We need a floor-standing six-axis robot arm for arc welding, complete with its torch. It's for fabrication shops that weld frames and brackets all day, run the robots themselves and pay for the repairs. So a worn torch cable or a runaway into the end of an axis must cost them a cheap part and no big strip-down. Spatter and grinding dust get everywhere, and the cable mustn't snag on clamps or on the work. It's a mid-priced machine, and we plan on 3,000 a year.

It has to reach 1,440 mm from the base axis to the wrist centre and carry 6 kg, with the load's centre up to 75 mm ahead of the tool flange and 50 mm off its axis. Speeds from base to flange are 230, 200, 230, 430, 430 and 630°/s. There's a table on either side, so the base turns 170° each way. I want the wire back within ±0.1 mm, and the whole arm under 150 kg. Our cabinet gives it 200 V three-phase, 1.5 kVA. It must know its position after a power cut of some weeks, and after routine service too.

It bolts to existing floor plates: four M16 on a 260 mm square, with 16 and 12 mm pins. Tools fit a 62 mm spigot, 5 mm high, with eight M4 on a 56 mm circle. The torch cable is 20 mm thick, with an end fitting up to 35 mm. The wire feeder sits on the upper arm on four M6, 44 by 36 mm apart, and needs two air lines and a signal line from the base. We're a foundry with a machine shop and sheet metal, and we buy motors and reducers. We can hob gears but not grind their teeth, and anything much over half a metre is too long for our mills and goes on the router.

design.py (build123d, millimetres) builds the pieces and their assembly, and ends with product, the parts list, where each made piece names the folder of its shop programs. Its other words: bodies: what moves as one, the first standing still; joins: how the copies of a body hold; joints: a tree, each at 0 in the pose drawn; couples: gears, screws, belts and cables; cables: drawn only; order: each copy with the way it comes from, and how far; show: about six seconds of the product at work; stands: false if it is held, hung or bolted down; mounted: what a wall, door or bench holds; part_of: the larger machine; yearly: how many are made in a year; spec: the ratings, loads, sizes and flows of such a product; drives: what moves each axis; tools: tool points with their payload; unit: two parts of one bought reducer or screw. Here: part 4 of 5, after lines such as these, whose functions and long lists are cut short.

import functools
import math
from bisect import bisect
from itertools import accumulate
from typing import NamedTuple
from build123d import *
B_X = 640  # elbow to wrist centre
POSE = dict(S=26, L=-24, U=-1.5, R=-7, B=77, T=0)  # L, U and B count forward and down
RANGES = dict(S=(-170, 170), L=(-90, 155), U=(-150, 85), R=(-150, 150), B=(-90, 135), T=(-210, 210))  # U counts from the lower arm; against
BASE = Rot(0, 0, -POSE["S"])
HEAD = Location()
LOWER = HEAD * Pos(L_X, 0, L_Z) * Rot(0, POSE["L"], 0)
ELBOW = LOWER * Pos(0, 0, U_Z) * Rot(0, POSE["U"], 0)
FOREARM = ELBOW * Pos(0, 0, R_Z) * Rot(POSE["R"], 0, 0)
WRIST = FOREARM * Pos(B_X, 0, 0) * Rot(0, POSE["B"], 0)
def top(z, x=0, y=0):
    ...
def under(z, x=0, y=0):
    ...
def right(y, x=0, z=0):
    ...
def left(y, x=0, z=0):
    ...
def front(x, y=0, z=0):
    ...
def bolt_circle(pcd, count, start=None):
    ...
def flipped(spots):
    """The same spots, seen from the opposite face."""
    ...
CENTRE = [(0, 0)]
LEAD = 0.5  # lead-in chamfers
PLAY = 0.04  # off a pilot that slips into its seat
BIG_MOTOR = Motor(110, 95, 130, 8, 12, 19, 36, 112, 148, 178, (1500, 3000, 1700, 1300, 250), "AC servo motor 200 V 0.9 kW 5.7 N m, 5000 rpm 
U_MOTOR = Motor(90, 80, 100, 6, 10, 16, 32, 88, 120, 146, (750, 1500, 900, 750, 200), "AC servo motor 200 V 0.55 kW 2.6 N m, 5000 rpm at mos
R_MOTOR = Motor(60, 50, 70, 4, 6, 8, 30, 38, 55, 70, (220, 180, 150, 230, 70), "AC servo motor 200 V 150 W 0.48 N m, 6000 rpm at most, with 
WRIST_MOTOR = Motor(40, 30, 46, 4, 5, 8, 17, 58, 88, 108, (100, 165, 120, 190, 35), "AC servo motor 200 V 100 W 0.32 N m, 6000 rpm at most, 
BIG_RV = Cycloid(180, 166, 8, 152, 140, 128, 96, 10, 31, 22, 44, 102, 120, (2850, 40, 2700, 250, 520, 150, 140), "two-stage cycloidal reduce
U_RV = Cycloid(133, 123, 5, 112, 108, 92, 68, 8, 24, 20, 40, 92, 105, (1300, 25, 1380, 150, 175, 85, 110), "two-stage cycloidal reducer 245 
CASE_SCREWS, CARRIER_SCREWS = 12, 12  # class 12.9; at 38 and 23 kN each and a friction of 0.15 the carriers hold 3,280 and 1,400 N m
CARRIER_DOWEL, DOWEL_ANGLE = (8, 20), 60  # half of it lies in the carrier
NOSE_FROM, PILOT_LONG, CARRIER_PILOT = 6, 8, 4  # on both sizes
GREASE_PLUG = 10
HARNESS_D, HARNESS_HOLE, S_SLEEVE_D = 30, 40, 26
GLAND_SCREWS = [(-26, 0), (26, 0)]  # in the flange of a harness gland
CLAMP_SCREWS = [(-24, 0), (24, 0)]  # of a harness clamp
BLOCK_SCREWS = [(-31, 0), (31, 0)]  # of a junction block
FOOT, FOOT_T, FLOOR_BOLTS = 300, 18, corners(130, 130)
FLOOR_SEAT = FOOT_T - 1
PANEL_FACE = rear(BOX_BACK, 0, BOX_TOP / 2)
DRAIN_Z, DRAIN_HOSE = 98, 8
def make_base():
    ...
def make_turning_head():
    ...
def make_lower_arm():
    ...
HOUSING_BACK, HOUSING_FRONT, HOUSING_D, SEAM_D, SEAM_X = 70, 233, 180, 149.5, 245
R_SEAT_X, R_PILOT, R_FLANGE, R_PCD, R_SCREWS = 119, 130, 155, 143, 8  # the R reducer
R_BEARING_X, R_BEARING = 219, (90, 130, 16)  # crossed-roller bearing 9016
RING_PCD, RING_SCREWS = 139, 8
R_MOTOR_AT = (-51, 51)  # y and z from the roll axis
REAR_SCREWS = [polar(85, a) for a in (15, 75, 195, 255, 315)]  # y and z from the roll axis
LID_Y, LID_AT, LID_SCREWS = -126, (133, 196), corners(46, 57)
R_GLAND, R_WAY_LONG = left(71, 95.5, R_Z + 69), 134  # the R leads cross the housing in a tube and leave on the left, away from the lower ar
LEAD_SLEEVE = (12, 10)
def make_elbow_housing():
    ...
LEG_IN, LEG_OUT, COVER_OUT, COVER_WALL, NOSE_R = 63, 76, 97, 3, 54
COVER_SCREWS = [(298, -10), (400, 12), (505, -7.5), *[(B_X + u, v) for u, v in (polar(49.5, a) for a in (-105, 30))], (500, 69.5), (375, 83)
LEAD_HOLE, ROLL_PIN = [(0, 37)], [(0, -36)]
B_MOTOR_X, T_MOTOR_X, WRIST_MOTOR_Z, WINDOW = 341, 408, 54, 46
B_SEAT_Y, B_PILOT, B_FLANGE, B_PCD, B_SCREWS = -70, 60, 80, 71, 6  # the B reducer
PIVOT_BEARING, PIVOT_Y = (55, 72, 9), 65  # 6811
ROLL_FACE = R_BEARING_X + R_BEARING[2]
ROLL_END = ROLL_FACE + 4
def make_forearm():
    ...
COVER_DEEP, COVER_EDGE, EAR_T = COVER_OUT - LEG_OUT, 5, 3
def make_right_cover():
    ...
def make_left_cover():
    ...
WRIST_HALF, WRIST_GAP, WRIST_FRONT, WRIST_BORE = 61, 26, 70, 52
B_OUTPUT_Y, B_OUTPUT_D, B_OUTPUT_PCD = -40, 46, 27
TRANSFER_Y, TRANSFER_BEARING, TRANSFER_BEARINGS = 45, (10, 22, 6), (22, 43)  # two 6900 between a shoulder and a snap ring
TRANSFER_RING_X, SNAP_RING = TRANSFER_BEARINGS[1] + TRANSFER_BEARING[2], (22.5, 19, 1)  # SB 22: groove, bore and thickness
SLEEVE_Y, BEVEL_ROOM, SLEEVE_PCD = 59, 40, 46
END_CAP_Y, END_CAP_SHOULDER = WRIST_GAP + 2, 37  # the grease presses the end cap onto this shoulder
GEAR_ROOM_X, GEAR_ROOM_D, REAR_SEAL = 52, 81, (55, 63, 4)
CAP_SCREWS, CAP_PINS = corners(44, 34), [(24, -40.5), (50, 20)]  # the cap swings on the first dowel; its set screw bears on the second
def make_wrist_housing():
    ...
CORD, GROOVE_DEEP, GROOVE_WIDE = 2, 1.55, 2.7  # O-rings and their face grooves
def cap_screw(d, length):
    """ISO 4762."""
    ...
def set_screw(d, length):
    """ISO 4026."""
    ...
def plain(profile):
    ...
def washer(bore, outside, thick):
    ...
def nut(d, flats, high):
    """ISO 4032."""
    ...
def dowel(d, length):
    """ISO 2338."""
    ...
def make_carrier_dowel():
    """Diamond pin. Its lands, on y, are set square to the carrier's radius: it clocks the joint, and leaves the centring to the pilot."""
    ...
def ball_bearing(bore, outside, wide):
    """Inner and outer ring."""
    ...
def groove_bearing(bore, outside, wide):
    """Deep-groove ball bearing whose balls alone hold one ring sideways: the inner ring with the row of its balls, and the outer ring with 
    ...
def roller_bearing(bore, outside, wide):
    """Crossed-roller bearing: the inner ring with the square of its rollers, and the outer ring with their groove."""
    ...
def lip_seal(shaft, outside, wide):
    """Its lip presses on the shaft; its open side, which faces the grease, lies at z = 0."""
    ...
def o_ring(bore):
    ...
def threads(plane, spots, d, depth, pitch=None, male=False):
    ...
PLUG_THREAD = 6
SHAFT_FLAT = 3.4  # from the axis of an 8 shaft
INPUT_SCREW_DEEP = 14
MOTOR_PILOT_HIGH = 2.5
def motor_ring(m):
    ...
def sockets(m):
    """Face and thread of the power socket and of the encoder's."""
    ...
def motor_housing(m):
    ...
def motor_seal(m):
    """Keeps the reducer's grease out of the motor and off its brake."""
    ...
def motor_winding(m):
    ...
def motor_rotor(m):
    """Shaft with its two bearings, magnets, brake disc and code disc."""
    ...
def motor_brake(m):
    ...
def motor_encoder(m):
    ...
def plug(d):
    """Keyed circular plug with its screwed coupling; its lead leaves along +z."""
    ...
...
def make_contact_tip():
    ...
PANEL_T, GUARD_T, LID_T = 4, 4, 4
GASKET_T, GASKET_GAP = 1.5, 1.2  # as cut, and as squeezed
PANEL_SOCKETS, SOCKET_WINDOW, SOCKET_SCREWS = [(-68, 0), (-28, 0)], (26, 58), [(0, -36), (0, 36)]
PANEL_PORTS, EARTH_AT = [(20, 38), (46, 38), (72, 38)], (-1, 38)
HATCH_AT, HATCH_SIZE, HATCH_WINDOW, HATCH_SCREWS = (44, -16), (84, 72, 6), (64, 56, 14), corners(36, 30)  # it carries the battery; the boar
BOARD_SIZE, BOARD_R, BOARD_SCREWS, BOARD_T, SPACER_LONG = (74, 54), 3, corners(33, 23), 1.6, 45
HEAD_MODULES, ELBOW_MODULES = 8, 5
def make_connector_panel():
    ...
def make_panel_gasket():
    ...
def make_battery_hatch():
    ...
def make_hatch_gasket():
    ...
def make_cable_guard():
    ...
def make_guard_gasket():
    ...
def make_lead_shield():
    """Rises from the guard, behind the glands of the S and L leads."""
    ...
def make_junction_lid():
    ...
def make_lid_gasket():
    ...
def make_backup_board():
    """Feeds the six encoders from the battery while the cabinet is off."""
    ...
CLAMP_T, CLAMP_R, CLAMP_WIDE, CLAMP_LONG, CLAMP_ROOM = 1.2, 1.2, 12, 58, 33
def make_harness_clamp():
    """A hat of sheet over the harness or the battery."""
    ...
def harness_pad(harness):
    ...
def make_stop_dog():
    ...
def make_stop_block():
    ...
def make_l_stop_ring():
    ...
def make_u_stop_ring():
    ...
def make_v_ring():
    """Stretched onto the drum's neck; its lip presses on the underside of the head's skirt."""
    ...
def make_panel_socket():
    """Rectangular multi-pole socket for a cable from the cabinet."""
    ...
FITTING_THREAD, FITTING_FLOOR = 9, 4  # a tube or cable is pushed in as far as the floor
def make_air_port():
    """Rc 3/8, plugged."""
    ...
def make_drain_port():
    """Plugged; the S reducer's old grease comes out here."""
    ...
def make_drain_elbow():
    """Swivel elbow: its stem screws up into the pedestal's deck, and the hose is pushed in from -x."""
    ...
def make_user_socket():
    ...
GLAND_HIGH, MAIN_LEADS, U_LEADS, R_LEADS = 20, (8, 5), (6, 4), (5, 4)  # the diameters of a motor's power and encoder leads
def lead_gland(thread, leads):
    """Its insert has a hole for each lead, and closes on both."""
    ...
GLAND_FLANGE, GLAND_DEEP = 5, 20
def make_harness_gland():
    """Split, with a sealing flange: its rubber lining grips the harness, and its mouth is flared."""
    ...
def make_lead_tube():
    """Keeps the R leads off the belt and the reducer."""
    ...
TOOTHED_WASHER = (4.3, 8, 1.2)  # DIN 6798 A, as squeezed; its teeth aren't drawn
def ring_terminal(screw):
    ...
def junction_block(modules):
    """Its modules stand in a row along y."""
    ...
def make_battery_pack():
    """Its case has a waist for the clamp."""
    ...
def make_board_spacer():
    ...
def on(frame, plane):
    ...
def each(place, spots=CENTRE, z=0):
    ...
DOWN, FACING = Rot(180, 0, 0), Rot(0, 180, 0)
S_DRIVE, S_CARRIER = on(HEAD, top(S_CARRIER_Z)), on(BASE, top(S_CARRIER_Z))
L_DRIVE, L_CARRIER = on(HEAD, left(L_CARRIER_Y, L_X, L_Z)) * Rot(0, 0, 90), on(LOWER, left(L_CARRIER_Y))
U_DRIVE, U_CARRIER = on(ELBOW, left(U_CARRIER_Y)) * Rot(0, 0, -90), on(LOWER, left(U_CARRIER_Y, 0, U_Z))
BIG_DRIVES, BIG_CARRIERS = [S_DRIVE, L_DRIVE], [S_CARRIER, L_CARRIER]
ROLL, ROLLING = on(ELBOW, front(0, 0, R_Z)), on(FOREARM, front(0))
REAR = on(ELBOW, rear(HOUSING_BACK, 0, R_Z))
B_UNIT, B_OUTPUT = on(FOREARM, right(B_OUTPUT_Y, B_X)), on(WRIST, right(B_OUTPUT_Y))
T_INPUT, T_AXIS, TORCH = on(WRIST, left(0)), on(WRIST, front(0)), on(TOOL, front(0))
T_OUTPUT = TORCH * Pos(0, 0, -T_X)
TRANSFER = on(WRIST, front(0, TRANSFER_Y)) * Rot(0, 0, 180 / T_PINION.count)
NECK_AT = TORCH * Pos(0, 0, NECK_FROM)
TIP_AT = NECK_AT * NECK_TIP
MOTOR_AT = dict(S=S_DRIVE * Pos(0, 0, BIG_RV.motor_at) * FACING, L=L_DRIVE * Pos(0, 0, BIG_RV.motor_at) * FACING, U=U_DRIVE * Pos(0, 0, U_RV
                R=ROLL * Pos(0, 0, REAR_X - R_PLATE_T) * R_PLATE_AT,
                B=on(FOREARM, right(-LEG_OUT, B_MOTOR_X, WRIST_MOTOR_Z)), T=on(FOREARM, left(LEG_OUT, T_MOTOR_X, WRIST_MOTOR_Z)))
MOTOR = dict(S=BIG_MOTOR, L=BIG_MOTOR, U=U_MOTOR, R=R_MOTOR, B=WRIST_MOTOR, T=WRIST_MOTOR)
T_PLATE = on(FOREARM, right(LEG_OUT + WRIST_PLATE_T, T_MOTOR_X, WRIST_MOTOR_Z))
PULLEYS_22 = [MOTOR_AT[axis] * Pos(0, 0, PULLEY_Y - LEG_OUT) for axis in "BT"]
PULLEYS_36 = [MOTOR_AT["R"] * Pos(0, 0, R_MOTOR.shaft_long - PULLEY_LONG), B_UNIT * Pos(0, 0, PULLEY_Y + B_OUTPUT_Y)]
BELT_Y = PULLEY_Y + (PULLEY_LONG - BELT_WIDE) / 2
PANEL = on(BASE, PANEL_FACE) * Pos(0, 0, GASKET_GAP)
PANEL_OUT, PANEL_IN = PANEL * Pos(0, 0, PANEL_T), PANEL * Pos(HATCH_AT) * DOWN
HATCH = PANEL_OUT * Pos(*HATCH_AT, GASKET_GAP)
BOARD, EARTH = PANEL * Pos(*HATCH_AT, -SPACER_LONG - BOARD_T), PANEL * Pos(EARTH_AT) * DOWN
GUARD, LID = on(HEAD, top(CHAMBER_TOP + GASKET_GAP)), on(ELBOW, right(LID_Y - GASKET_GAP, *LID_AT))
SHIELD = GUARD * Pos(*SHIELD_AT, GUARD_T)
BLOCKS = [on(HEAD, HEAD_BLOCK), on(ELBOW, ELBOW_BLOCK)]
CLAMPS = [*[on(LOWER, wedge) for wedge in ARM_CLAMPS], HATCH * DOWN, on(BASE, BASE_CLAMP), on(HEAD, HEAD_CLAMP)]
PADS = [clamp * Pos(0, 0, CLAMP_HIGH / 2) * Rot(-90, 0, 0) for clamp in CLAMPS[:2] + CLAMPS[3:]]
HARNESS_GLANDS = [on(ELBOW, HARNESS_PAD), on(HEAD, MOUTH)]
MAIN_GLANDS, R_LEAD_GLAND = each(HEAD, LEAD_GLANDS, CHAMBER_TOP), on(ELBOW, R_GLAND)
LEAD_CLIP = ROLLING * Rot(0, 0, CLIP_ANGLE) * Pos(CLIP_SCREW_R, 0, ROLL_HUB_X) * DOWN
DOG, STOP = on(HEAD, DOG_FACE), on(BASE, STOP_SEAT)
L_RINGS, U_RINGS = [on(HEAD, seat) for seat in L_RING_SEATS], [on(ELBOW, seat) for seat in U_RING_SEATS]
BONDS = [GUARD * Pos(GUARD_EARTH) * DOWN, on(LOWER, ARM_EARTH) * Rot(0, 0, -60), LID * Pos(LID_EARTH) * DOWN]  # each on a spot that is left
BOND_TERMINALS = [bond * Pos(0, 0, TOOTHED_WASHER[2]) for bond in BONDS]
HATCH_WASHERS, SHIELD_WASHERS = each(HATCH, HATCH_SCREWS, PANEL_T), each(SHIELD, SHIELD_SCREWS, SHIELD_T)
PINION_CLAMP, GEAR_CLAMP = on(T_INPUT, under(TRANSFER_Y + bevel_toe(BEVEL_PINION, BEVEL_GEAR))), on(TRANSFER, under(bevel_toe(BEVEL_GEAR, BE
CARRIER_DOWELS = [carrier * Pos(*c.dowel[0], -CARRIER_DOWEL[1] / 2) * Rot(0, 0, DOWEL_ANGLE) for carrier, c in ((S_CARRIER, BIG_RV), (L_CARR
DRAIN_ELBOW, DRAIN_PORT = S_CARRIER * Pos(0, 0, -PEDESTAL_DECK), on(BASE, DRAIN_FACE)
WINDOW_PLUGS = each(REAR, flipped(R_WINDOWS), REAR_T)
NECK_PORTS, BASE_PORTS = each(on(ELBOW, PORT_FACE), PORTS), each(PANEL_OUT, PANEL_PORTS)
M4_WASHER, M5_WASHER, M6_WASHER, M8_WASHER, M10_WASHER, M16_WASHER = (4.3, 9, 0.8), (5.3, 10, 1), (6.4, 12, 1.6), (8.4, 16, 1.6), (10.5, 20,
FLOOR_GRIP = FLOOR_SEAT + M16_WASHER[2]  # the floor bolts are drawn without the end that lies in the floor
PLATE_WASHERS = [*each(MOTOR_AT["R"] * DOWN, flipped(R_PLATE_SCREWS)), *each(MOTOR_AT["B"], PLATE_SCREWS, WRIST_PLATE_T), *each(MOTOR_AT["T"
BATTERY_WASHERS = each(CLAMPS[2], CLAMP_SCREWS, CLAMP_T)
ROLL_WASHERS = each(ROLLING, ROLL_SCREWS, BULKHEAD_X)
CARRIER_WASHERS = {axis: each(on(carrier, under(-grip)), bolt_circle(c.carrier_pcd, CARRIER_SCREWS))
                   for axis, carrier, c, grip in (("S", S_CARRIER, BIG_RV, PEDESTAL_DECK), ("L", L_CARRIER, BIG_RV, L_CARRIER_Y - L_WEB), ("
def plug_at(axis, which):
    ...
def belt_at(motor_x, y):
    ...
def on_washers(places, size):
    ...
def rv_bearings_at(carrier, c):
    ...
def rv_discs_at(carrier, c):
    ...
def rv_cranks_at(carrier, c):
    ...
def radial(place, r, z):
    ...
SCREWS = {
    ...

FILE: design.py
    "head gland": ("M4x12", "head", each(HARNESS_GLANDS[1], GLAND_SCREWS, GLAND_FLANGE)),
    "head block": ("M4x8", "head", each(BLOCKS[0], BLOCK_SCREWS, 4)),
    "clamps": ("M4x8", "lower arm", [place for clamp in CLAMPS[:2] for place in each(clamp, CLAMP_SCREWS, CLAMP_T)]),
    "lid": ("M4x12", "elbow", each(LID, LID_SCREWS, LID_T)),
    "elbow block": ("M4x8", "elbow", each(BLOCKS[1], BLOCK_SCREWS, 4)),
    "R unit": ("M5x20", "elbow", each(on(ROLL, under(R_SEAT_X - R_FLANGE_T)), bolt_circle(R_PCD, R_SCREWS))),
    "roll shaft": ("M5x16", "forearm", each(ROLLING, bolt_circle(R_OUTPUT_PCD, R_SCREWS), R_OUTPUT_X + ROLL_FLANGE_T)),
    "clamp ring": ("M4x16", "elbow", each(ROLL, bolt_circle(RING_PCD, RING_SCREWS), SEAM_X - RING_SINK)),
    "R pulley": ("M3x16", "R input", each(on(ROLL, under(R_INPUT_X - R_PULLEY_WIDE)), bolt_circle(R_INPUT_PCD, 6))),
    "rear cover": ("M4x16", "elbow", each(REAR, flipped(REAR_SCREWS), REAR_T)),
    "bore sleeve": ("M3x10", "elbow", each(REAR, SLEEVE_SCREWS, REAR_T + SLEEVE_FLANGE)),
    "R motor": ("M4x10", "elbow", each(on(MOTOR_AT["R"], under(-R_MOTOR.flange)), bolt_circle(R_MOTOR.pcd, 4))),
    "R plate": ("M4x12", "elbow", on_washers(PLATE_WASHERS[:3], M4_WASHER)),
    "R motor pulley": ("set M3x3", "R rotor", [radial(PULLEYS_36[0], SHAFT_FLAT + 3, PULLEY_LONG / 2)]),
    "lead clip": ("M4x8", "forearm", each(LEAD_CLIP, CENTRE, CLIP_BAND)),
    "forearm": ("M6x40", "forearm", on_washers(ROLL_WASHERS, M6_WASHER)),
    "B unit": ("M4x12", "forearm", each(B_UNIT, bolt_circle(B_PCD, B_SCREWS), B_FLANGE_Z + B_FLANGE_T)),
    "B output": ("M5x16", "wrist", each(on(WRIST, left(-WRIST_GAP - 5)), bolt_circle(B_OUTPUT_PCD, B_SCREWS))),
    "B pulley": ("set M3x3", "B input", [radial(PULLEYS_36[1], SHAFT_FLAT + 3, PULLEY_LONG / 2)]),
    "B motor": ("M4x8", "forearm", each(MOTOR_AT["B"], WRIST_MOTOR_SCREWS, WRIST_PLATE_T)),
    "T motor": ("M4x8", "forearm", each(MOTOR_AT["T"], flipped(WRIST_MOTOR_SCREWS), WRIST_PLATE_T)),
    "B plate": ("M4x12", "forearm", on_washers(PLATE_WASHERS[3:6], M4_WASHER)),
    "T plate": ("M4x12", "forearm", on_washers(PLATE_WASHERS[6:], M4_WASHER)),
    "B motor pulley": ("set M3x3", "B rotor", [radial(PULLEYS_22[0], SHAFT_FLAT + 3, PULLEY_LONG / 2)]),
    "T motor pulley": ("set M3x3", "T rotor", [radial(PULLEYS_22[1], SHAFT_FLAT + 3, PULLEY_LONG / 2)]),
    "T pulley": ("set M4x6", "T input", [radial(T_INPUT, SHAFT_FLAT + 6, PULLEY_Y + T_PULLEY_LOCK)]),
    "bevel pinion": ("M3x8", "T input", on_washers([PINION_CLAMP], PINION_WASHER)),
    "bevel gear": ("M4x10", "T transfer", on_washers([GEAR_CLAMP], GEAR_WASHER)),
    "pivot sleeve": ("M3x20", "wrist", each(T_INPUT, bolt_circle(SLEEVE_PCD, 4), SLEEVE_TOP - SLEEVE_SINK)),
    "T gear": ("M3x16", "flange", each(on(T_OUTPUT, under(T_GEAR_X)), bolt_circle(T_GEAR_PCD, 6))),
    "wrist cap": ("M4x20", "wrist", each(T_AXIS, CAP_SCREWS, WRIST_FRONT + CAP_T - CAP_SINK)),
    "T mesh": ("set M3x6", "wrist", [on(T_AXIS * Pos(0, 0, WRIST_FRONT), CAP_SETTER.offset(CAP_PINS[1][0] + 2 + 6 - CAP_WIDE / 2))]),
    "right cover": ("M4x10", "forearm", each(on(FOREARM, right(-LEG_OUT - EAR_T)), COVER_SCREWS)),
    "left cover": ("M4x10", "forearm", each(on(FOREARM, left(LEG_OUT + EAR_T)), flipped(COVER_SCREWS))),
    "insulator": ("M4x12", "flange", each(TORCH, FLANGE_SCREWS[::2], INSULATOR_T - INSULATOR_SINK)),
    "torch": ("M5x16", "flange", each(TORCH, TORCH_SCREWS, INSULATOR_T + SENSOR_FLANGE)),
    "neck": ("set M5x10", "flange", [radial(TORCH, SHANK_FLAT + 10, z) for _, z in NECK_LOCKS]),
}


def screws(size):
    """All copies of one size, placed."""
    d, length = (int(v) for v in size.rpartition("M")[2].split("x"))
    screw = set_screw(d, length) if size.startswith("set") else cap_screw(d, length)
    return [place * screw for used, _, places in SCREWS.values() if used == size for place in places]


if __name__ == "__main__":
    assembly = Compound(children=[
        BASE * make_base(),  # Base-1
        HEAD * make_turning_head(),  # Turning head-1
        LOWER * make_lower_arm(),  # Lower arm-1
        ELBOW * make_elbow_housing(),  # Elbow housing-1
        FOREARM * make_forearm(),  # Forearm-1
        FOREARM * make_right_cover(),  # Right cover-1
        FOREARM * make_left_cover(),  # Left cover-1
        WRIST * make_wrist_housing(),  # Wrist housing-1
        *[drive * make_motor_mount() for drive in BIG_DRIVES],  # Motor mount
        *[drive * rv_housing(BIG_RV) for drive in BIG_DRIVES],  # Pin housing
        *[drive * Pos(0, 0, NOSE_FROM + SEAL_WIDE) * DOWN * lip_seal(BIG_RV.carrier, BIG_RV.carrier + 14, SEAL_WIDE) for drive in BIG_DRIVES],  # Reducer seal
        *[drive * rv_input(BIG_RV, BIG_MOTOR) for drive in BIG_DRIVES],  # Input gear
        *[carrier * rv_carrier(BIG_RV) for carrier in BIG_CARRIERS],  # Carrier
        *[place * rv_bearing(BIG_RV) for carrier in BIG_CARRIERS for place in rv_bearings_at(carrier, BIG_RV)],  # Main bearing
        *[place * rv_disc(BIG_RV) for carrier in BIG_CARRIERS for place in rv_discs_at(carrier, BIG_RV)],  # Cycloid disc
        *[place * rv_crank(BIG_RV) for carrier in BIG_CARRIERS for place in rv_cranks_at(carrier, BIG_RV)],  # Crankshaft
        U_DRIVE * rv_housing(U_RV),  # U pin housing-1
        U_DRIVE * Pos(0, 0, NOSE_FROM + SEAL_WIDE) * DOWN * lip_seal(U_RV.carrier, U_RV.carrier + 14, SEAL_WIDE),  # U reducer seal-1
        U_DRIVE * rv_input(U_RV, U_MOTOR),  # U input gear-1
        U_CARRIER * rv_carrier(U_RV),  # U carrier-1
        *[place * rv_bearing(U_RV) for place in rv_bearings_at(U_CARRIER, U_RV)],  # U main bearing
        *[place * rv_disc(U_RV) for place in rv_discs_at(U_CARRIER, U_RV)],  # U cycloid disc
        *[place * rv_crank(U_RV) for place in rv_cranks_at(U_CARRIER, U_RV)],  # U crankshaft
        *[drive * Pos(0, 0, BIG_RV.flange_to - GROOVE_DEEP / 2) * o_ring(rv_rings(BIG_RV)[0]) for drive in BIG_DRIVES],  # Housing O-ring
        *[carrier * Pos(0, 0, GROOVE_DEEP / 2) * o_ring(rv_rings(BIG_RV)[1]) for carrier in BIG_CARRIERS],  # Carrier O-ring
        *[MOTOR_AT[axis] * Pos(0, 0, -GROOVE_DEEP / 2) * o_ring(motor_ring(BIG_MOTOR)) for axis in "SL"],  # Motor O-ring
        U_DRIVE * Pos(0, 0, U_RV.flange_to - GROOVE_DEEP / 2) * o_ring(rv_rings(U_RV)[0]),  # U housing O-ring-1
        U_CARRIER * Pos(0, 0, GROOVE_DEEP / 2) * o_ring(rv_rings(U_RV)[1]),  # U carrier O-ring-1
        MOTOR_AT["U"] * Pos(0, 0, -GROOVE_DEEP / 2) * o_ring(motor_ring(U_MOTOR)),  # U motor O-ring-1
        *[MOTOR_AT[axis] * motor_housing(BIG_MOTOR) for axis in "SL"],  # Main motor housing
        *[MOTOR_AT[axis] * Pos(0, 0, MOTOR_PILOT_HIGH) * DOWN * motor_seal(BIG_MOTOR) for axis in "SL"],  # Main motor seal
        *[MOTOR_AT[axis] * motor_winding(BIG_MOTOR) for axis in "SL"],  # Main motor stator
        *[MOTOR_AT[axis] * motor_rotor(BIG_MOTOR) for axis in "SL"],  # Main motor rotor
        *[MOTOR_AT[axis] * motor_brake(BIG_MOTOR) for axis in "SL"],  # Main motor brake
        *[MOTOR_AT[axis] * motor_encoder(BIG_MOTOR) for axis in "SL"],  # Main motor encoder
        MOTOR_AT["U"] * motor_housing(U_MOTOR),  # U motor housing-1
        MOTOR_AT["U"] * Pos(0, 0, MOTOR_PILOT_HIGH) * DOWN * motor_seal(U_MOTOR),  # U motor seal-1
        MOTOR_AT["U"] * motor_winding(U_MOTOR),  # U motor stator-1
        MOTOR_AT["U"] * motor_rotor(U_MOTOR),  # U motor rotor-1
        MOTOR_AT["U"] * motor_brake(U_MOTOR),  # U motor brake-1
        MOTOR_AT["U"] * motor_encoder(U_MOTOR),  # U motor encoder-1
        MOTOR_AT["R"] * motor_housing(R_MOTOR),  # R motor housing-1
        MOTOR_AT["R"] * motor_winding(R_MOTOR),  # R motor stator-1
        MOTOR_AT["R"] * motor_rotor(R_MOTOR),  # R motor rotor-1
        MOTOR_AT["R"] * motor_brake(R_MOTOR),  # R motor brake-1
        MOTOR_AT["R"] * motor_encoder(R_MOTOR),  # R motor encoder-1
        *[MOTOR_AT[axis] * motor_housing(WRIST_MOTOR) for axis in "BT"],  # Wrist motor housing
        *[MOTOR_AT[axis] * motor_winding(WRIST_MOTOR) for axis in "BT"],  # Wrist motor stator
        *[MOTOR_AT[axis] * motor_rotor(WRIST_MOTOR) for axis in "BT"],  # Wrist motor rotor
        *[MOTOR_AT[axis] * motor_brake(WRIST_MOTOR) for axis in "BT"],  # Wrist motor brake
        *[MOTOR_AT[axis] * motor_encoder(WRIST_MOTOR) for axis in "BT"],  # Wrist motor encoder
        *[plug_at(axis, 0) * plug(17) for axis in "SLU"],  # Power plug
        *[plug_at(axis, 1) * plug(12) for axis in "SLU"],  # Encoder plug
        *[plug_at(axis, 0) * plug(12) for axis in "RBT"],  # Wrist power plug
        *[plug_at(axis, 1) * plug(8) for axis in "RBT"],  # Small plug
        *[place * make_carrier_dowel() for place in CARRIER_DOWELS],  # Carrier dowel
        ROLL * make_r_circular_spline(),  # R circular spline-1
        ROLLING * make_r_flexspline(),  # R flexspline-1
        ROLL * make_r_wave_generator(),  # R wave generator-1
        ROLLING * make_roll_shaft(),  # Roll shaft-1
        ROLLING * Pos(0, 0, R_BEARING_X) * roller_bearing(*R_BEARING)[0],  # R bearing inner-1
        ROLL * Pos(0, 0, R_BEARING_X) * roller_bearing(*R_BEARING)[1],  # R bearing outer-1
        ROLL * make_clamp_ring(),  # Clamp ring-1
        ROLL * Pos(0, 0, ROLL_FACE + 2.5) * lip_seal(*R_SEAL),  # R seal-1
        ROLLING * make_seal_ring(),  # Seal ring-1
        ROLLING * Pos(LEAD_HOLE[0]) * make_lead_sleeve(),  # Lead sleeve-1
        LEAD_CLIP * make_lead_clip(),  # Lead clip-1
        ROLLING * Pos(*ROLL_PIN[0], ROLL_END - 6) * dowel(5, 12),  # Roll dowel-1
        ROLL * Pos(0, 0, R_INPUT_X - R_PULLEY_WIDE) * make_r_pulley(),  # R pulley-1
        REAR * make_rear_cover(),  # Rear cover-1
        *[place * make_window_plug() for place in WINDOW_PLUGS],  # Window plug
        ROLL * make_bore_sleeve(),  # Bore sleeve-1
        MOTOR_AT["R"] * make_r_motor_plate(),  # R motor plate-1
        ROLL * Pos(0, 0, R_BELT_X) * R_PLATE_AT * belt(36, 96, math.hypot(*R_MOTOR_AT)),  # R belt-1
        *[place * make_pulley_22() for place in PULLEYS_22],  # Pulley 22
        *[place * make_pulley_36() for place in PULLEYS_36],  # Pulley 36
        *[place * make_wrist_motor_plate() for place in (MOTOR_AT["B"], T_PLATE)],  # Wrist motor plate
        belt_at(B_MOTOR_X, -BELT_Y) * belt(22, 36, math.hypot(B_X - B_MOTOR_X, WRIST_MOTOR_Z)),  # B belt-1
        belt_at(T_MOTOR_X, BELT_Y + BELT_WIDE) * belt(22, T_PULLEY_TEETH, math.hypot(B_X - T_MOTOR_X, WRIST_MOTOR_Z)),  # T belt-1
        B_UNIT * make_b_circular_spline(),  # B circular spline-1
        B_OUTPUT * make_b_flexspline(),  # B flexspline-1
        B_UNIT * make_b_wave_generator(),  # B wave generator-1
        T_INPUT * Pos(0, 0, PIVOT_Y) * groove_bearing(*PIVOT_BEARING)[0],  # Pivot bearing inner-1
        on(FOREARM, left(PIVOT_Y, B_X)) * groove_bearing(*PIVOT_BEARING)[1],  # Pivot bearing outer-1
        T_INPUT * make_pivot_sleeve(),  # Pivot sleeve-1
        T_INPUT * make_t_input_shaft(),  # T input shaft-1
        T_INPUT * Pos(0, 0, SLEEVE_TOP) * lip_seal(*INPUT_SEAL),  # T input seal-1
        *[T_INPUT * Pos(0, 0, INPUT_BEARING_Y + k * INPUT_BEARING[2]) * ball_bearing(*INPUT_BEARING)[0] for k in (0, 1)],  # Input bearing inner
        *[T_INPUT * Pos(0, 0, INPUT_BEARING_Y + k * INPUT_BEARING[2]) * ball_bearing(*INPUT_BEARING)[1] for k in (0, 1)],  # Input bearing outer
        T_INPUT * Pos(0, 0, PULLEY_Y) * make_t_pulley(),  # T pulley-1
        on(T_INPUT, T_KEYWAY.floor) * make_key(),  # Key-1
        T_INPUT * Pos(0, 0, INPUT_BEARING_Y - SHIM_T) * washer(6 + PLAY, 12, SHIM_T),  # Pinion shim-1
        TRANSFER * Pos(0, 0, TRANSFER_BEARINGS[0] - SHIM_T) * washer(8 + PLAY, 14, SHIM_T),  # Gear shim-1
        T_INPUT * Pos(0, 0, TRANSFER_Y) * make_bevel_pinion(),  # Bevel pinion-1
        TRANSFER * make_bevel_gear(),  # Bevel gear-1
        PINION_CLAMP * washer(*PINION_WASHER),  # Pinion washer-1
        GEAR_CLAMP * washer(*GEAR_WASHER),  # Gear washer-1
        TRANSFER * make_transfer_shaft(),  # Transfer shaft-1
        *[TRANSFER * Pos(0, 0, x) * ball_bearing(*TRANSFER_BEARING)[0] for x in TRANSFER_BEARINGS],  # Transfer bearing inner
        *[TRANSFER * Pos(0, 0, x) * ball_bearing(*TRANSFER_BEARING)[1] for x in TRANSFER_BEARINGS],  # Transfer bearing outer
        TRANSFER * Pos(0, 0, TRANSFER_BEARINGS[0] + TRANSFER_BEARING[2]) * make_bearing_spacer(),  # Bearing spacer-1
        TRANSFER * Pos(0, 0, TRANSFER_RING_X + 0.05) * make_snap_ring(),  # Snap ring-1
        T_INPUT * Pos(0, 0, END_CAP_Y) * plain([(0, 0), (BEVEL_ROOM, 0), (BEVEL_ROOM, 4), (BEVEL_ROOM - 3, 4), (BEVEL_ROOM - 3, 1.5), (0, 1.5)]),  # End cap-1
        T_AXIS * Pos(0, 0, GEAR_ROOM_X) * DOWN * lip_seal(*REAR_SEAL),  # T rear seal-1
        T_OUTPUT * make_t_gear(),  # T gear-1
        T_OUTPUT * make_cable_bush(),  # Cable bush-1
        T_OUTPUT * make_tool_flange(),  # Tool flange-1
        T_OUTPUT * Pos(0, 0, WRIST_FRONT) * roller_bearing(*T_BEARING)[0],  # T bearing inner-1
        T_AXIS * Pos(0, 0, WRIST_FRONT) * roller_bearing(*T_BEARING)[1],  # T bearing outer-1
        T_AXIS * Pos(0, 0, WRIST_FRONT) * make_wrist_cap(),  # Wrist cap-1
        T_AXIS * Pos(0, 0, WRIST_FRONT + CAP_T - T_SEAL[2] - LEAD) * lip_seal(*T_SEAL),  # T seal-1
        *[place * dowel(4, 10) for place in (*each(T_AXIS, CAP_PINS, WRIST_FRONT - 6), *each(TORCH, FLANGE_PIN, -6), *each(TORCH, TORCH_PIN, INSULATOR_T - 5))],  # Dowel
        TORCH * make_torch_insulator(),  # Torch insulator-1
        TORCH * make_shock_sensor(),  # Shock sensor-1
        TORCH * make_sensor_liner(),  # Sensor liner-1
        TORCH * make_sensor_core(),  # Sensor core-1
        NECK_AT * make_torch_neck(),  # Torch neck-1
        NECK_AT * make_neck_insulation(),  # Neck insulation-1
        NECK_AT * make_neck_conductor(),  # Neck conductor-1
        TIP_AT * make_nozzle_sleeve(),  # Nozzle sleeve-1
        TIP_AT * make_nozzle_bush(),  # Nozzle bush-1
        TIP_AT * Pos(0, 0, NOZZLE_FROM) * make_gas_nozzle(),  # Gas nozzle-1
        TIP_AT * make_tip_holder(),  # Tip holder-1
        TIP_AT * Pos(0, 0, TIP_HOLDER_LONG) * make_contact_tip(),  # Contact tip-1
        on(BASE, PANEL_FACE) * make_panel_gasket(),  # Panel gasket-1
        PANEL * make_connector_panel(),  # Connector panel-1
        *[place * make_panel_socket() for place in each(PANEL_OUT, PANEL_SOCKETS)],  # Panel socket
        *[place * make_air_port() for place in (*BASE_PORTS[:2], *NECK_PORTS[2:])],  # Air port
        DRAIN_ELBOW * make_drain_elbow(),  # Drain elbow-1
        DRAIN_PORT * make_drain_port(),  # Drain port-1
        *[place * make_user_socket() for place in (BASE_PORTS[2], NECK_PORTS[1])],  # User socket
        NECK_PORTS[0] * lead_gland(16, U_LEADS),  # Cable gland-1
        R_LEAD_GLAND * lead_gland(16, R_LEADS),  # R lead gland-1
        R_LEAD_GLAND * make_lead_tube(),  # Lead tube-1
        *[place * lead_gland(20, MAIN_LEADS) for place in MAIN_GLANDS],  # Main lead gland
        PANEL_OUT * Pos(HATCH_AT) * make_hatch_gasket(),  # Hatch gasket-1
        HATCH * make_battery_hatch(),  # Battery hatch-1
        CLAMPS[2] * make_battery_pack(),  # Battery pack-1
        *[place * make_board_spacer() for place in each(PANEL_IN, BOARD_SCREWS)],  # Board spacer
        BOARD * make_backup_board(),  # Backup board-1
        *[place * make_harness_clamp() for place in CLAMPS],  # Harness clamp
        *[place * harness_pad(HARNESS_D) for place in PADS[:2]],  # Harness pad
        *[place * harness_pad(S_SLEEVE_D) for place in PADS[2:]],  # S harness pad
        *[place * make_harness_gland() for place in HARNESS_GLANDS],  # Harness gland
        BLOCKS[0] * junction_block(HEAD_MODULES),  # Junction block-1
        BLOCKS[1] * junction_block(ELBOW_MODULES),  # Elbow junction block-1
        GUARD * make_cable_guard(),  # Cable guard-1
        GUARD * Pos(0, 0, -GASKET_GAP) * make_guard_gasket(),  # Guard gasket-1
        SHIELD * make_lead_shield(),  # Lead shield-1

        BASE * make_v_ring(),  # V-ring-1
        LID * Pos(0, 0, -GASKET_GAP) * make_lid_gasket(),  # Lid gasket-1
        LID * make_junction_lid(),  # Junction lid-1
        DOG * make_stop_dog(),  # Stop dog-1
        STOP * make_stop_block(),  # Stop block-1
        *[place * make_l_stop_ring() for place in L_RINGS],  # L stop ring
        *[place * make_u_stop_ring() for place in U_RINGS],  # U stop ring
        *[place * washer(*M4_WASHER) for place in PLATE_WASHERS + BATTERY_WASHERS],  # Washer M4
        PANEL_OUT * Pos(EARTH_AT) * washer(*M5_WASHER),  # Washer M5-1
        *[place * washer(*M6_WASHER) for place in ROLL_WASHERS],  # Washer M6
        *[place * washer(*M8_WASHER) for place in CARRIER_WASHERS["U"]],  # Washer M8
        *[place * washer(*M10_WASHER) for axis in "SL" for place in CARRIER_WASHERS[axis]],  # Washer M10
        PANEL_OUT * Pos(*EARTH_AT, M5_WASHER[2]) * nut(5, 8, 4.7),  # Earth nut-1
        EARTH * ring_terminal(5),  # Ring terminal-1
        *[place * ring_terminal(4) for place in BOND_TERMINALS],  # Bond terminal
        *[place * washer(*TOOTHED_WASHER) for place in BONDS + SHIELD_WASHERS + HATCH_WASHERS],  # Toothed washer
        *[place * washer(*M16_WASHER) for place in each(BASE, FLOOR_BOLTS, FLOOR_SEAT)],  # Washer M16
        *[place * cap_screw(16, FLOOR_GRIP) for place in each(BASE, FLOOR_BOLTS, FLOOR_GRIP)],  # Floor bolt
        *screws("M3x6"),  # Screw M3x6
        *screws("M3x8"),  # Screw M3x8
        *screws("M3x10"),  # Screw M3x10
        *screws("M3x16"),  # Screw M3x16
        *screws("M3x20"),  # Screw M3x20
        *screws("M4x6"),  # Screw M4x6
        *screws("M4x8"),  # Screw M4x8
        *screws("M4x10"),  # Screw M4x10
        *screws("M4x12"),  # Screw M4x12
        *screws("M4x16"),  # Screw M4x16
        *screws("M4x20"),  # Screw M4x20
        *screws("M5x12"),  # Screw M5x12
        *screws("M5x16"),  # Screw M5x16
        *screws("M5x20"),  # Screw M5x20
        *screws("M5x25"),  # Screw M5x25
        *screws("M5x30"),  # Screw M5x30
        *screws("M6x20"),  # Screw M6x20
        *screws("M6x40"),  # Screw M6x40
        *screws("M8x25"),  # Screw M8x25
        *screws("M8x30"),  # Screw M8x30
        *screws("M8x50"),  # Screw M8x50
        *screws("M10x25"),  # Screw M10x25
        *screws("M10x35"),  # Screw M10x35
        *screws("set M3x3"),  # Set screw M3x3
        *screws("set M3x6"),  # Set screw M3x6
        *screws("set M4x6"),  # Set screw M4x6
        *screws("set M5x10"),  # Set screw M5x10
        *screws("set M6x6"),  # Set screw M6x6
        *screws("set M10x10"),  # Set screw M10x10
    ])


# ---------------------------------------------------------------- the product
def screw_name(size):
    return f"Set screw {size[4:]}" if size.startswith("set") else f"Screw {size}"


def named(key):
    """The names of one set of screws."""
    size, _, places = SCREWS[key]
    before = sum(len(other[2]) for other in list(SCREWS.values())[:list(SCREWS).index(key)] if other[0] == size)
    return [f"{screw_name(size)}-{before + k + 1}" for k in range(len(places))]


def copies(piece, *numbers):
    return [f"{piece}-{n}" for n in numbers]


def ones(*pieces):
    return [f"{piece}-1" for piece in pieces]


MOTOR_NAME = dict(S=("Main motor", 1), L=("Main motor", 2), U=("U motor", 1), R=("R motor", 1), B=("Wrist motor", 1), T=("Wrist motor", 2))


def motor(axis, *parts):
    name, n = MOTOR_NAME[axis]
    return [f"{name} {part}-{n}" for part in parts or ("housing", "stator", "brake", "encoder", *["seal"] * MOTOR[axis].geared)]


def plugs(axis):
    n = "SLURBT".index(axis) % 3 + 1
    return [f"{piece}-{n}" for piece in (("Power plug", "Encoder plug") if axis in "SLU" else ("Wrist power plug", "Small plug"))]


def rv(axis, *parts):
    """Copies of the reducer at S, L or U, and of its O-rings."""
    n, count = int(axis == "L"), {"Main bearing": 2, "Cycloid disc": 2, "Crankshaft": CRANKS}
    return [f"{'U ' + part[0].lower() + part[1:] if axis == 'U' else part}-{n * count.get(part, 1) + k + 1}" for part in parts for k in range(count.get(part, 1))]


def carrier_washers(axis):
    first = CARRIER_SCREWS * (axis == "L") + 1
    return copies("Washer M8" if axis == "U" else "Washer M10", *range(first, first + CARRIER_SCREWS))


SENSOR, NECK_PARTS = ("Shock sensor", "Sensor liner", "Sensor core"), ("Torch neck", "Neck insulation", "Neck conductor")
RV_FIXED, RV_OUTPUT = ("Pin housing", "Reducer seal"), ("Carrier", "Main bearing", "Cycloid disc", "Crankshaft")
BLUE, COVER_BLUE, BLACK, STEEL = "#0a58b8 paint", "#2f7fdc paint", "black paint", "steel"
A356, ALU, SHEET, STOP_STEEL = "aluminium A356", "aluminium 6061-T6", "mild steel S235", "structural steel S355"


def made(folder, material, finish):
    return {"folder": folder, "material": material, "finish": finish}


def bought(name, grams, finish=STEEL, material="steel", tapped=()):
    return {"bought": name, "grams": round(grams, 1), "finish": finish, "material": material, **({"threads": tapped} if tapped else {})}


def motor_pieces(name, m):
    housing, stator, rotor, brake, encoder = m.grams
    power, signal = (threads(face, CENTRE, d, PLUG_THREAD + 1, 1) for face, d in sockets(m))
    return {
        f"{name} housing": bought(m.name, housing, BLACK, "aluminium", threads(Plane.XY, bolt_circle(m.pcd, 4), m.screw, m.flange) if m is WRIST_MOTOR else power),
        f"{name} stator": bought(m.name, stator, "copper"),
        f"{name} rotor": bought(m.name, rotor, tapped=threads(top(m.shaft_long), CENTRE, 5, INPUT_SCREW_DEEP) if m.geared else ()),
        f"{name} brake": bought(m.name, brake, BLACK),
        f"{name} encoder": bought(m.name, encoder, "aluminium" if m.geared else BLACK, "aluminium", power + signal if m is WRIST_MOTOR else signal),
        **({f"{name} seal": bought(m.name, 3, "black rubber", "rubber NBR")} if m.geared else {}),
    }


def rv_pieces(axis, c):
    pieces = {rv(axis, part)[0][:-2]: bought(c.name, grams) for part, grams in zip((*RV_FIXED, *RV_OUTPUT, "Input gear"), c.grams)}
    pieces[rv(axis, "Pin housing")[0][:-2]]["finish"] = "blackened steel"
    pieces[rv(axis, "Reducer seal")[0][:-2]].update(finish="black rubber", material="rubber NBR")
    pieces[rv(axis, "Carrier")[0][:-2]]["threads"] = threads(under(0), bolt_circle(c.carrier_pcd, CARRIER_SCREWS), c.carrier_screw, 17)
    rings = zip(("Housing O-ring", "Carrier O-ring", "Motor O-ring"), (*rv_rings(c), motor_ring(MOTOR[axis])))
    return pieces | {rv(axis, ring)[0][:-2]: {"bought": f"ORING {bore}x{CORD}", "material": "rubber NBR"} for ring, bore in rings}


def seal(sizes, grams):
    return bought("rotary shaft lip seal NBR {} x {} x {}".format(*sizes), grams, "black rubber", "rubber NBR")


def timing_belt(length):
    return bought(f"toothed belt S3M x {BELT_WIDE}, {length} long", 0.02 * length, "black rubber", "rubber")


def pulley(count, hub, grams, tapped=None):
    return bought(f"S3M pulley, {count} teeth, for a belt of {BELT_WIDE}, {hub}", grams, "aluminium", "aluminium", threads(*tapped) if tapped else ())


def modular_connector(modules, holds):
    return bought(f"keyed modular harness connector, mated, in a frame with cable clamps, 400 V, {modules} modules: {holds}", 32 * modules, "black plastic", "PA6")


R_UNIT, B_UNIT_NAME = "large-bore strain wave reducer size 32, 30:1, output floating in a needle bearing", "strain wave reducer size 17, 50:1, with input shaft and crossed-roller bearing"
SENSOR_UNIT, NECK_UNIT = "hollow-wrist torch mount 350 A with shock sensor, 24 V, and O-ring for the neck", "air-cooled torch neck 350 A, 37 degrees, insulated, with keyed shank"
KEYED = "bore 8 with keyway and set screw thread"
BUSH_END = top(NOZZLE_FROM + NOZZLE_THREAD)
PORT_THREAD = threads(Plane.XY, CENTRE, 16, FITTING_THREAD, male=True)
PAINTED_OVER = ("M10x35", "M8x30", "set M10x10")  # the screws and plugs in the lower arm's hubs
PIECES = {
    "Base": made("base", "cast iron", BLUE),
    "Turning head": made("turning_head", A356, BLUE),
    "Lower arm": made("lower_arm", A356, BLUE),
    "Elbow housing": made("elbow_housing", A356, BLUE),
    "Forearm": made("forearm", A356, BLUE),
    "Wrist housing": made("wrist_housing", A356, BLUE),
    "Right cover": made("right_cover", "ABS V0", COVER_BLUE),
    "Left cover": made("left_cover", "ABS V0", COVER_BLUE),
    "Motor mount": made("motor_mount", A356, "aluminium"),
    "Roll shaft": made("roll_shaft", "steel C45", "blackened steel"),
    "Clamp ring": made("clamp_ring", ALU, BLUE),
    "Rear cover": made("rear_cover", ALU, BLUE),
    "Bore sleeve": made("bore_sleeve", "acetal (POM)", "black plastic"),
    "R motor plate": made("r_motor_plate", SHEET, "blackened steel"),
    "Wrist motor plate": made("wrist_motor_plate", SHEET, "zinc steel"),
    "Seal ring": made("seal_ring", "alloy steel 42CrMo4", STEEL),
    "Pivot sleeve": made("pivot_sleeve", "steel C45", "blackened steel"),
    "T input shaft": made("t_input_shaft", "alloy steel 42CrMo4", STEEL),
    "Transfer shaft": made("transfer_shaft", "alloy steel 42CrMo4", STEEL),
    "Bearing spacer": made("bearing_spacer", "free-cutting steel 11SMnPb30", STEEL),
    "T gear": made("t_gear", "alloy steel 42CrMo4", STEEL),
    "Cable bush": made("cable_bush", "acetal (POM)", "black plastic"),
    "Tool flange": made("tool_flange", "alloy steel 42CrMo4", "nickel"),
    "Wrist cap": made("wrist_cap", ALU, BLUE),
    "Torch insulator": made("torch_insulator", "phenolic laminate", "#2a2630 plastic"),
    "Nozzle sleeve": made("nozzle_sleeve", "PTFE", "#cfcac0 plastic"),
    "Gas nozzle": made("gas_nozzle", "brass C360", "nickel"),
    "Connector panel": made("connector_panel", SHEET, BLUE),
    "Cable guard": made("cable_guard", SHEET, BLUE),
    "Junction lid": made("junction_lid", SHEET, BLUE),
    "Battery hatch": made("battery_hatch", SHEET, BLUE),
    "Lead shield": made("lead_shield", SHEET, BLUE),
    "Panel gasket": made("panel_gasket", "rubber NBR", "black rubber"),
    "Lid gasket": made("lid_gasket", "rubber NBR", "black rubber"),
    "Guard gasket": made("guard_gasket", "rubber NBR", "black rubber"),
    "Hatch gasket": made("hatch_gasket", "rubber NBR", "black rubber"),
    "Harness clamp": made("harness_clamp", "steel DC01", BLACK),
    "Stop dog": made("stop_dog", "alloy steel 42CrMo4", BLUE),
    "Stop block": made("stop_block", STOP_STEEL, BLUE),
    "L stop ring": made("l_stop_ring", STOP_STEEL, BLUE),
    "U stop ring": made("u_stop_ring", STOP_STEEL, BLUE),
    "Backup board": made("backup_board", "FR4", "green"),
    **motor_pieces("Main motor", BIG_MOTOR), **motor_pieces("U motor", U_MOTOR), **motor_pieces("R motor", R_MOTOR), **motor_pieces("Wrist motor", WRIST_MOTOR),
    **rv_pieces("S", BIG_RV), **rv_pieces("U", U_RV),
    "R circular spline": bought(R_UNIT, 1250, tapped=threads(under(R_CASE_BACK), flipped(R_WINDOWS), 4, 9)),
    "R flexspline": bought(R_UNIT, 650, tapped=threads(top(R_OUTPUT_X), bolt_circle(R_OUTPUT_PCD, R_SCREWS), 5, 9)),
    "R wave generator": bought(R_UNIT, 400, tapped=threads(under(R_INPUT_X), bolt_circle(R_INPUT_PCD, 6), 3, 6)),
    "B circular spline": bought(B_UNIT_NAME, 400, tapped=threads(*B_FILLERS)),
    "B flexspline": bought(B_UNIT_NAME, 170, tapped=threads(under(0), bolt_circle(B_OUTPUT_PCD, B_SCREWS), 5, 9)),
    "B wave generator": bought(B_UNIT_NAME, 90),
    **{f"R bearing {ring}": bought("crossed-roller bearing 90 x 130 x 16", 375) for ring in ("inner", "outer")},
    **{f"T bearing {ring}": bought("crossed-roller bearing 70 x 86 x 8", 55) for ring in ("inner", "outer")},
    **{f"Pivot bearing {ring}": bought("sealed ball bearing 6811, 55 x 72 x 9", 42) for ring in ("inner", "outer")},
    **{f"Input bearing {ring}": {"bought": "BEARING 6900"} for ring in ("inner", "outer")},
    **{f"Transfer bearing {ring}": {"bought": "BEARING 6900"} for ring in ("inner", "outer")},
    "Bevel pinion": bought("hardened and lapped bevel gear module 1, 16 teeth, D-bore 6 H6", 7),
    "Bevel gear": bought("hardened and lapped bevel gear module 1, 24 teeth, D-bore 8 H6", 16),
    "Pinion washer": bought("hardened shaft end washer {} x {} x {}".format(*PINION_WASHER), 0.7), "Gear washer": bought("hardened shaft end washer {} x {} x {}".format(*GEAR_WASHER), 1.9),
    "Pinion shim": bought(f"shim ring DIN 988, 6 x 12 x {SHIM_T}", 0.2), "Gear shim": bought(f"shim ring DIN 988, 8 x 14 x {SHIM_T}", 0.2),
    "Snap ring": {**bought("snap ring SB 22 for a bore", 0.9, "blackened steel", "spring steel"), "flexible": True},
    "Key": bought(f"parallel key DIN 6885 A 3 x 3 x {KEY_LONG}", 0.7),
    "Pulley 22": pulley(22, f"two flanges, {KEYED}", 10, pulley_lock(22)), "Pulley 36": pulley(36, f"one flange, {KEYED}", 30, pulley_lock(36)),
    "R pulley": pulley(96, "one flange, bored and drilled for the reducer", 135), "T pulley": pulley(T_PULLEY_TEETH, KEYED, 90, T_PULLEY_SCREW),
    "R belt": timing_belt(354), "B belt": timing_belt(696), "T belt": timing_belt(645),
    "R seal": seal(R_SEAL, 45), "T seal": seal(T_SEAL, 10), "T rear seal": seal(REAR_SEAL, 5), "T input seal": seal(INPUT_SEAL, 1),
    "V-ring": bought("V-ring VL 275, NBR, bore 247 until it is stretched on", 28, "black rubber", "rubber NBR"),
    "End cap": bought(f"rubber-coated end cap seal {BEVEL_ROOM} x 4", 8, "black rubber", "rubber NBR"),
    "Power plug": bought("keyed motor plug M17, 3 phases, earth and brake, 630 V 26 A", 55, "black plastic", tapped=threads(Plane.XY, CENTRE, 17, PLUG_THREAD, 1, True)),
    "Encoder plug": bought("keyed encoder plug M12, 8 poles", 20, "nickel", tapped=threads(Plane.XY, CENTRE, 12, PLUG_THREAD, 1, True)),
    "Wrist power plug": bought("keyed motor plug M12, M-coded, 3 phases, earth and brake, 630 V 8 A", 22, "black plastic", tapped=threads(Plane.XY, CENTRE, 12, PLUG_THREAD, 1, True)),
    "Small plug": bought("keyed encoder plug M8, 8 poles, 30 V", 7, "nickel", tapped=threads(Plane.XY, CENTRE, 8, PLUG_THREAD, 1, True)),
    "Panel socket": bought("keyed rectangular socket with modular inserts, 250 V, contacts of 40 A and 10 A", 160, "grey paint", "aluminium"),
    "User socket": bought("capped circular socket M16, 14 poles", 30, "nickel", tapped=PORT_THREAD),
    "Air port": bought("bulkhead air fitting M16 to Rc 3/8, with plug", 40, "brass", "brass", PORT_THREAD),
    "Drain port": bought(f"bulkhead grease fitting M16 for a hose of {DRAIN_HOSE}, with plug", 30, "brass", "brass", PORT_THREAD),
    "Drain elbow": bought(f"swivel elbow M10 for a grease hose of {DRAIN_HOSE}", 40, "brass", "brass", threads(top(8), CENTRE, GREASE_PLUG, 8, male=True)),
    **{name: bought("cable gland M{} x 1.5 with an insert for leads of {} and {}".format(d, *leads), grams, "black plastic", "PA6", threads(Plane.XY, CENTRE, d, FITTING_THREAD, male=True))
       for name, d, leads, grams in (("Main lead gland", 20, MAIN_LEADS, 13), ("Cable gland", 16, U_LEADS, 9), ("R lead gland", 16, R_LEADS, 9))},
    "Harness gland": bought(f"split flange cable gland with rubber lining and seal, grips {HARNESS_D}, for a hole of {HARNESS_HOLE}", 24, "black plastic", "PA6"),
    "Harness pad": bought("self-fusing rubber tape", 3, "black rubber", "rubber EPDM"),
    "S harness pad": bought("self-fusing rubber tape", 6, "black rubber", "rubber EPDM"),
    "Window plug": bought(f"rubber blanking plug for a hole of {WINDOW_D}", 3, "black rubber", "rubber NBR"),
    **{name: bought("polyurethane tube {} x {}".format(*LEAD_SLEEVE), grams, "white plastic", "TPU") for name, grams in (("Lead sleeve", 3), ("Lead tube", 5))},
    "Lead clip": bought("rubber-lined clip DIN 3016, 8 x 9, for M4", 2.5, "zinc steel"),
    "Ring terminal": bought("crimp ring terminal M5 for 2.5 mm2", 1.4, "copper", "copper"),
    "Bond terminal": bought("crimp ring terminal M4 for 2.5 mm2", 1.2, "copper", "copper"),
    "Toothed washer": bought("serrated lock washer DIN 6798 A for M4", 0.2, "zinc steel", "spring steel"),
    "Junction block": modular_connector(HEAD_MODULES, "three of 4 x 40 A, two of 17 x 10 A, two of 25 x 4 A, one of two air couplings"),
    "Elbow junction block": modular_connector(ELBOW_MODULES, "two of 12 x 16 A, two of 25 x 4 A, one of two air couplings"),
    "Battery pack": bought("primary lithium battery pack 3.6 V 8 Ah with fuse and protection diode", 75, "#30309a plastic", "PVC"),
    "Board spacer": bought(f"hexagon spacer M3 x {SPACER_LONG}, male and female", 7, "brass", "brass", threads(Plane.XY, CENTRE, 3, PANEL_T, male=True) + threads(top(SPACER_LONG), CENTRE, 3, 7)),
    "Shock sensor": bought(SENSOR_UNIT, 950, "#26222e plastic", "aluminium", threads(front(18), NECK_LOCKS, 5, 18 - SHANK_D / 2)),
    "Sensor liner": bought(SENSOR_UNIT, 15, "black plastic", "PPS-GF40"), "Sensor core": bought(SENSOR_UNIT, 130, "brass", "brass"),
    "Torch neck": bought(NECK_UNIT, 130, "nickel", "stainless steel 304"), "Neck insulation": bought(NECK_UNIT, 15, "white plastic", "PTFE"),
    "Neck conductor": bought(NECK_UNIT, 165, "copper", "copper", threads(Plane(NECK_TIP), CENTRE, HOLDER_THREAD, HOLDER_SUNK + 2, HOLDER_PITCH)),
    "Tip holder": bought("contact tip holder M10 x 1 to M6 with gas holes", 21, "brass", "brass",
                         threads(Plane.XY, CENTRE, HOLDER_THREAD, HOLDER_SUNK, HOLDER_PITCH, True) + threads(BUSH_END, CENTRE, HOLDER_THREAD, BUSH_FLANGE + NOZZLE_THREAD, HOLDER_PITCH, True) + threads(top(TIP_HOLDER_LONG), CENTRE, 6, 9)),
    "Nozzle bush": bought("insulating bush for a gas nozzle, M10 x 1 inside, M16 x 1.5 outside, brass shells on a mica core", 16, "brass", "brass",
                          threads(BUSH_END, CENTRE, HOLDER_THREAD, BUSH_FLANGE + NOZZLE_THREAD, HOLDER_PITCH) + threads(BUSH_END, CENTRE, NOZZLE_BORE, NOZZLE_THREAD, male=True)),
    "Contact tip": bought("contact tip M6 for 1.2 wire", 9, "copper", "copper", threads(Plane.XY, CENTRE, 6, 7, male=True)),
    "Roll dowel": {"bought": "ISO2338 5x12"},
    "Dowel": {"bought": "ISO2338 4x10"},
    "Carrier dowel": bought("hardened diamond pin {} x {}, shank m6, head f7".format(*CARRIER_DOWEL), 6),
    **{f"Washer M{d}": {"bought": f"ISO7089 M{d}"} for d in (4, 5, 6)},
    **{f"Washer M{d}": {"bought": f"ISO7089 M{d}", "finish": BLUE} for d in (8, 10)},
    "Earth nut": {"bought": "ISO4032 M5"},
    "Washer M16": {"bought": "ISO7089 M16", "finish": "blackened steel"},
    "Floor bolt": {**bought("socket head floor screw M16, class 12.9, drawn down to the floor", 76, "blackened steel"), "hosted": True},
    **{screw_name(size): {"bought": f"ISO4026 {size[4:]}" if size.startswith("set") else f"ISO4762 {size}", "material": "steel", "finish": BLUE if size in PAINTED_OVER else "blackened steel"} for size, _, _ in SCREWS.values()},
}

BODIES = {
    "base": ones("Base"),
    "head": [*ones("Turning head", "Cable guard", "Guard gasket", "Lead shield", "Stop dog", "Junction block"), *[name for piece in ("Main lead gland", "Motor mount", "L stop ring") for name in copies(piece, 1, 2)],
             "Harness clamp-5", "S harness pad-2", "Harness gland-2", "Bond terminal-1", *copies("Toothed washer", 1, 4, 5),
             *[name for axis in "SL" for name in motor(axis) + plugs(axis) + rv(axis, *RV_FIXED, "Housing O-ring", "Motor O-ring")]],
    "lower arm": [*ones("Lower arm"), *[name for piece in ("Harness clamp", "Harness pad") for name in copies(piece, 1, 2)], *copies("Carrier dowel", 2, 3), "Bond terminal-2", "Toothed washer-2",
                  *[name for axis in "LU" for name in rv(axis, *RV_OUTPUT, "Carrier O-ring") + carrier_washers(axis)]],
    "elbow": [*ones("Elbow housing", "R circular spline", "R bearing outer", "Clamp ring", "R seal", "Rear cover", "Bore sleeve", "R motor plate", "R belt", "Junction lid", "Lid gasket", "Harness gland", "Elbow junction block"),
              *ones("Cable gland", "R lead gland", "Lead tube"), "User socket-2", "Bond terminal-3", "Toothed washer-3", *copies("Air port", 3, 4), *copies("U stop ring", 1, 2), *copies("Window plug", 1, 2), *copies("Washer M4", 1, 2, 3),
              *motor("U"), *plugs("U"), *motor("R"), *plugs("R"), *rv("U", *RV_FIXED, "Housing O-ring", "Motor O-ring")],
    "forearm": [*ones("Forearm", "Right cover", "Left cover", "R flexspline", "Roll shaft", "R bearing inner", "Seal ring", "Roll dowel", "Lead sleeve", "Lead clip", "B circular spline", "Pivot bearing outer", "B belt", "T belt"),
                *copies("Wrist motor plate", 1, 2), *copies("Washer M4", *range(4, 10)), *copies("Washer M6", *range(1, 7)), *motor("B"), *plugs("B"), *motor("T"), *plugs("T")],
    "wrist": [*ones("Wrist housing", "B flexspline", "Pivot bearing inner", "Pivot sleeve", "Bearing spacer", "Snap ring", "End cap", "T input seal", "T rear seal", "T bearing outer", "Wrist cap", "T seal"),
              *copies("Input bearing outer", 1, 2), *copies("Transfer bearing outer", 1, 2), *copies("Dowel", 1, 2)],
    "flange": [*ones("Tool flange", "T gear", "Cable bush", "T bearing inner", "Torch insulator", *SENSOR, *NECK_PARTS, "Nozzle sleeve", "Nozzle bush", "Gas nozzle", "Tip holder", "Contact tip"), *copies("Dowel", 3, 4)],
    **{f"{axis} rotor": motor(axis, "rotor") + rv(axis, "Input gear") for axis in "SLU"},
    "R rotor": [*motor("R", "rotor"), "Pulley 36-1"],
    "R input": ones("R wave generator", "R pulley"),
    "B rotor": [*motor("B", "rotor"), "Pulley 22-1"],
    "B input": ["B wave generator-1", "Pulley 36-2"],
    "T rotor": [*motor("T", "rotor"), "Pulley 22-2"],
    "T input": [*ones("T input shaft", "T pulley", "Key", "Bevel pinion", "Pinion shim", "Pinion washer"), *copies("Input bearing inner", 1, 2)],
    "T transfer": [*ones("Transfer shaft", "Bevel gear", "Gear shim", "Gear washer"), *copies("Transfer bearing inner", 1, 2)],
}
for key, (_, carried_by, _) in SCREWS.items():
    BODIES[carried_by] += named(key)


def spot(place, point=(0, 0, 0)):
    return [round(v, 4) for v in (place * Pos(*point)).position]


def way(place, direction=(0, 0, 1)):
    return [round(v, 7) for v in (place * Pos(*direction)).position - place.position]


def hinge(name, fixed, moves, place, axis=(0, 0, 1)):
    travel = {"range": [end - POSE[name] for end in RANGES[name]]} if name in RANGES else {}
    return {"name": name, "type": "hinge", "on": fixed, "moves": moves, "at": spot(place), "axis": way(place, axis), **travel}


def put(names, place=None, travel=60, sense=1):
    """A step of assembly: the copies come in along the place's z."""
    return {"put": [names] if isinstance(names, str) else names, **({"from": way(place, (0, 0, sense)), "travel": travel} if place else {})}


def fasten(*keys, sunk=0):
    return [put(named(key), SCREWS[key][2][0], int(SCREWS[key][0].rpartition("x")[2]) + 15 + sunk) for key in keys]


def group(name, steps, place, travel, sense=1):
    return [{"group": name, "steps": steps}, put(f"@{name}", place, travel, sense)]


def main_drive(axis, drive):
    """Reducer from one side, motor from the other, then the screw that joins them."""
    return [put(rv(axis, "Housing O-ring"), drive, 90, -1), put(rv(axis, *RV_FIXED, *RV_OUTPUT, "Input gear"), drive, 150, -1), *fasten(f"{axis} housing"), *fasten(f"{axis} filler", sunk=120),
            put(rv(axis, "Motor O-ring"), drive, 330), put(motor(axis) + motor(axis, "rotor"), drive, 370), *fasten(f"{axis} motor", f"{axis} input"),
            put(plugs(axis), plug_at(axis, 0), 15), put(rv(axis, "Carrier O-ring"), drive, 30, -1), put(f"Carrier dowel-{'SLU'.index(axis) + 1}", drive, 30, -1)]


def carrier_screws(axis, sunk=0):
    return [put(carrier_washers(axis), CARRIER_WASHERS[axis][0], 50 + sunk), *fasten(f"{axis} carrier", sunk=sunk)]


def wound(*names):
    return [{"put": [name], "in_place": "wound"} for name in names]


def wrist_motor(axis, n):
    place = MOTOR_AT[axis]
    steps = [put(motor(axis) + motor(axis, "rotor")), put(f"Wrist motor plate-{n}", place, 25), *fasten(f"{axis} motor"),
             put(f"Pulley 22-{n}", place, 25), *fasten(f"{axis} motor pulley")]
    return [*group(f"{axis} motor", steps, place, 130), put(copies("Washer M4", *range(3 * n + 1, 3 * n + 4)), place, 25), *fasten(f"{axis} plate"), put(plugs(axis), place, 50, -1)]


def bond(n, key, sunk=0):
    """An earth lead's terminal, on its toothed washer."""
    return [put(f"Toothed washer-{n}", BONDS[n - 1], 10 + sunk), put(f"Bond terminal-{n}", BONDS[n - 1], 10 + sunk), *fasten(key, sunk=sunk)]


def one_by_one(*keys, sunk=0):
    """Screws that point different ways."""
    return [put(name, place, 30 + sunk) for key in keys for name, place in zip(named(key), SCREWS[key][2])]


def both_rings(bearing, n=1):
    return [f"{bearing} {ring}-{n}" for ring in ("inner", "outer")]


ORDER = [
    put("Base-1"), put("Stop block-1", STOP, 30), *fasten("stop block"), put("V-ring-1", BASE, 15), put("Drain port-1", DRAIN_PORT, 20),
    *group("turning head", [put("Turning head-1"), put("Motor mount-1", S_DRIVE, 110, -1), *main_drive("S", S_DRIVE), put("Motor mount-2", L_DRIVE, 120, -1), *main_drive("L", L_DRIVE)], HEAD, 80),
    *carrier_screws("S", 100), put("Drain elbow-1", DRAIN_ELBOW, 130, -1), put("Stop dog-1", DOG, 30), *fasten("dog"),
    put(copies("L stop ring", 1, 2), L_RINGS[0], 50), *fasten("L rings", sunk=20), put(copies("Main lead gland", 1, 2), HEAD, 20),
    put("Lower arm-1", L_DRIVE, 60, -1), *carrier_screws("L"), *fasten("L drain"),
    *group("elbow", [
        put("Elbow housing-1"), *main_drive("U", U_DRIVE), put(copies("U stop ring", 1, 2), U_RINGS[0], 20), *fasten("U rings"),
        put(ones("R circular spline", "R flexspline", "R wave generator"), ROLL, 90, -1), *fasten("R unit", "R fillers"), put("Lead tube-1", R_LEAD_GLAND, R_WAY_LONG + 10),
        *group("roll shaft", [put("Roll shaft-1"), put("Lead sleeve-1", ROLL, 45), put("Lead clip-1", LEAD_CLIP, 15), *fasten("lead clip")], ROLL, 130), *fasten("roll shaft", sunk=95), put(both_rings("R bearing"), ROLL, 40),
        put("Clamp ring-1", ROLL, 30), *fasten("clamp ring"), put("Seal ring-1", ROLL, 50), put("R seal-1", ROLL, 50), put("Roll dowel-1", ROLL, 20),
        put("R pulley-1", ROLL, 40, -1), *fasten("R pulley"), put("R belt-1", ROLL, 30, -1),
        put("Rear cover-1", REAR, 30), *fasten("rear cover"), put("Bore sleeve-1", REAR, 160), *fasten("bore sleeve"),
        *group("R motor", [put(motor("R") + motor("R", "rotor")), put("R motor plate-1", ROLL, 40), *fasten("R motor"), put("Pulley 36-1", ROLL, 25), *fasten("R motor pulley")], REAR, 50),
        # The motor goes in slid toward the axis, while a finger holds the belt open through a window; there the belt's tension is measured too.
        put(copies("Washer M4", 1, 2, 3), REAR, 20), *fasten("R plate"), put(plugs("R"), plug_at("R", 0), 15), put(copies("Window plug", 1, 2), REAR, 15),
        put(["Cable gland-1", "User socket-2", *copies("Air port", 3, 4)], NECK_PORTS[0], 20), put("R lead gland-1", R_LEAD_GLAND, 20),
    ], U_DRIVE, 60),
    *carrier_screws("U"), *fasten("U drain"),
    put("Forearm-1", ROLLING, 50), put(copies("Washer M6", *range(1, 7)), ROLLING, 20), *fasten("forearm"),
    put("Wrist housing-1", ROLLING, 140), put(ones("B circular spline", "B flexspline", "B wave generator"), B_UNIT, 70), *fasten("B unit", "B output", "B fillers"),
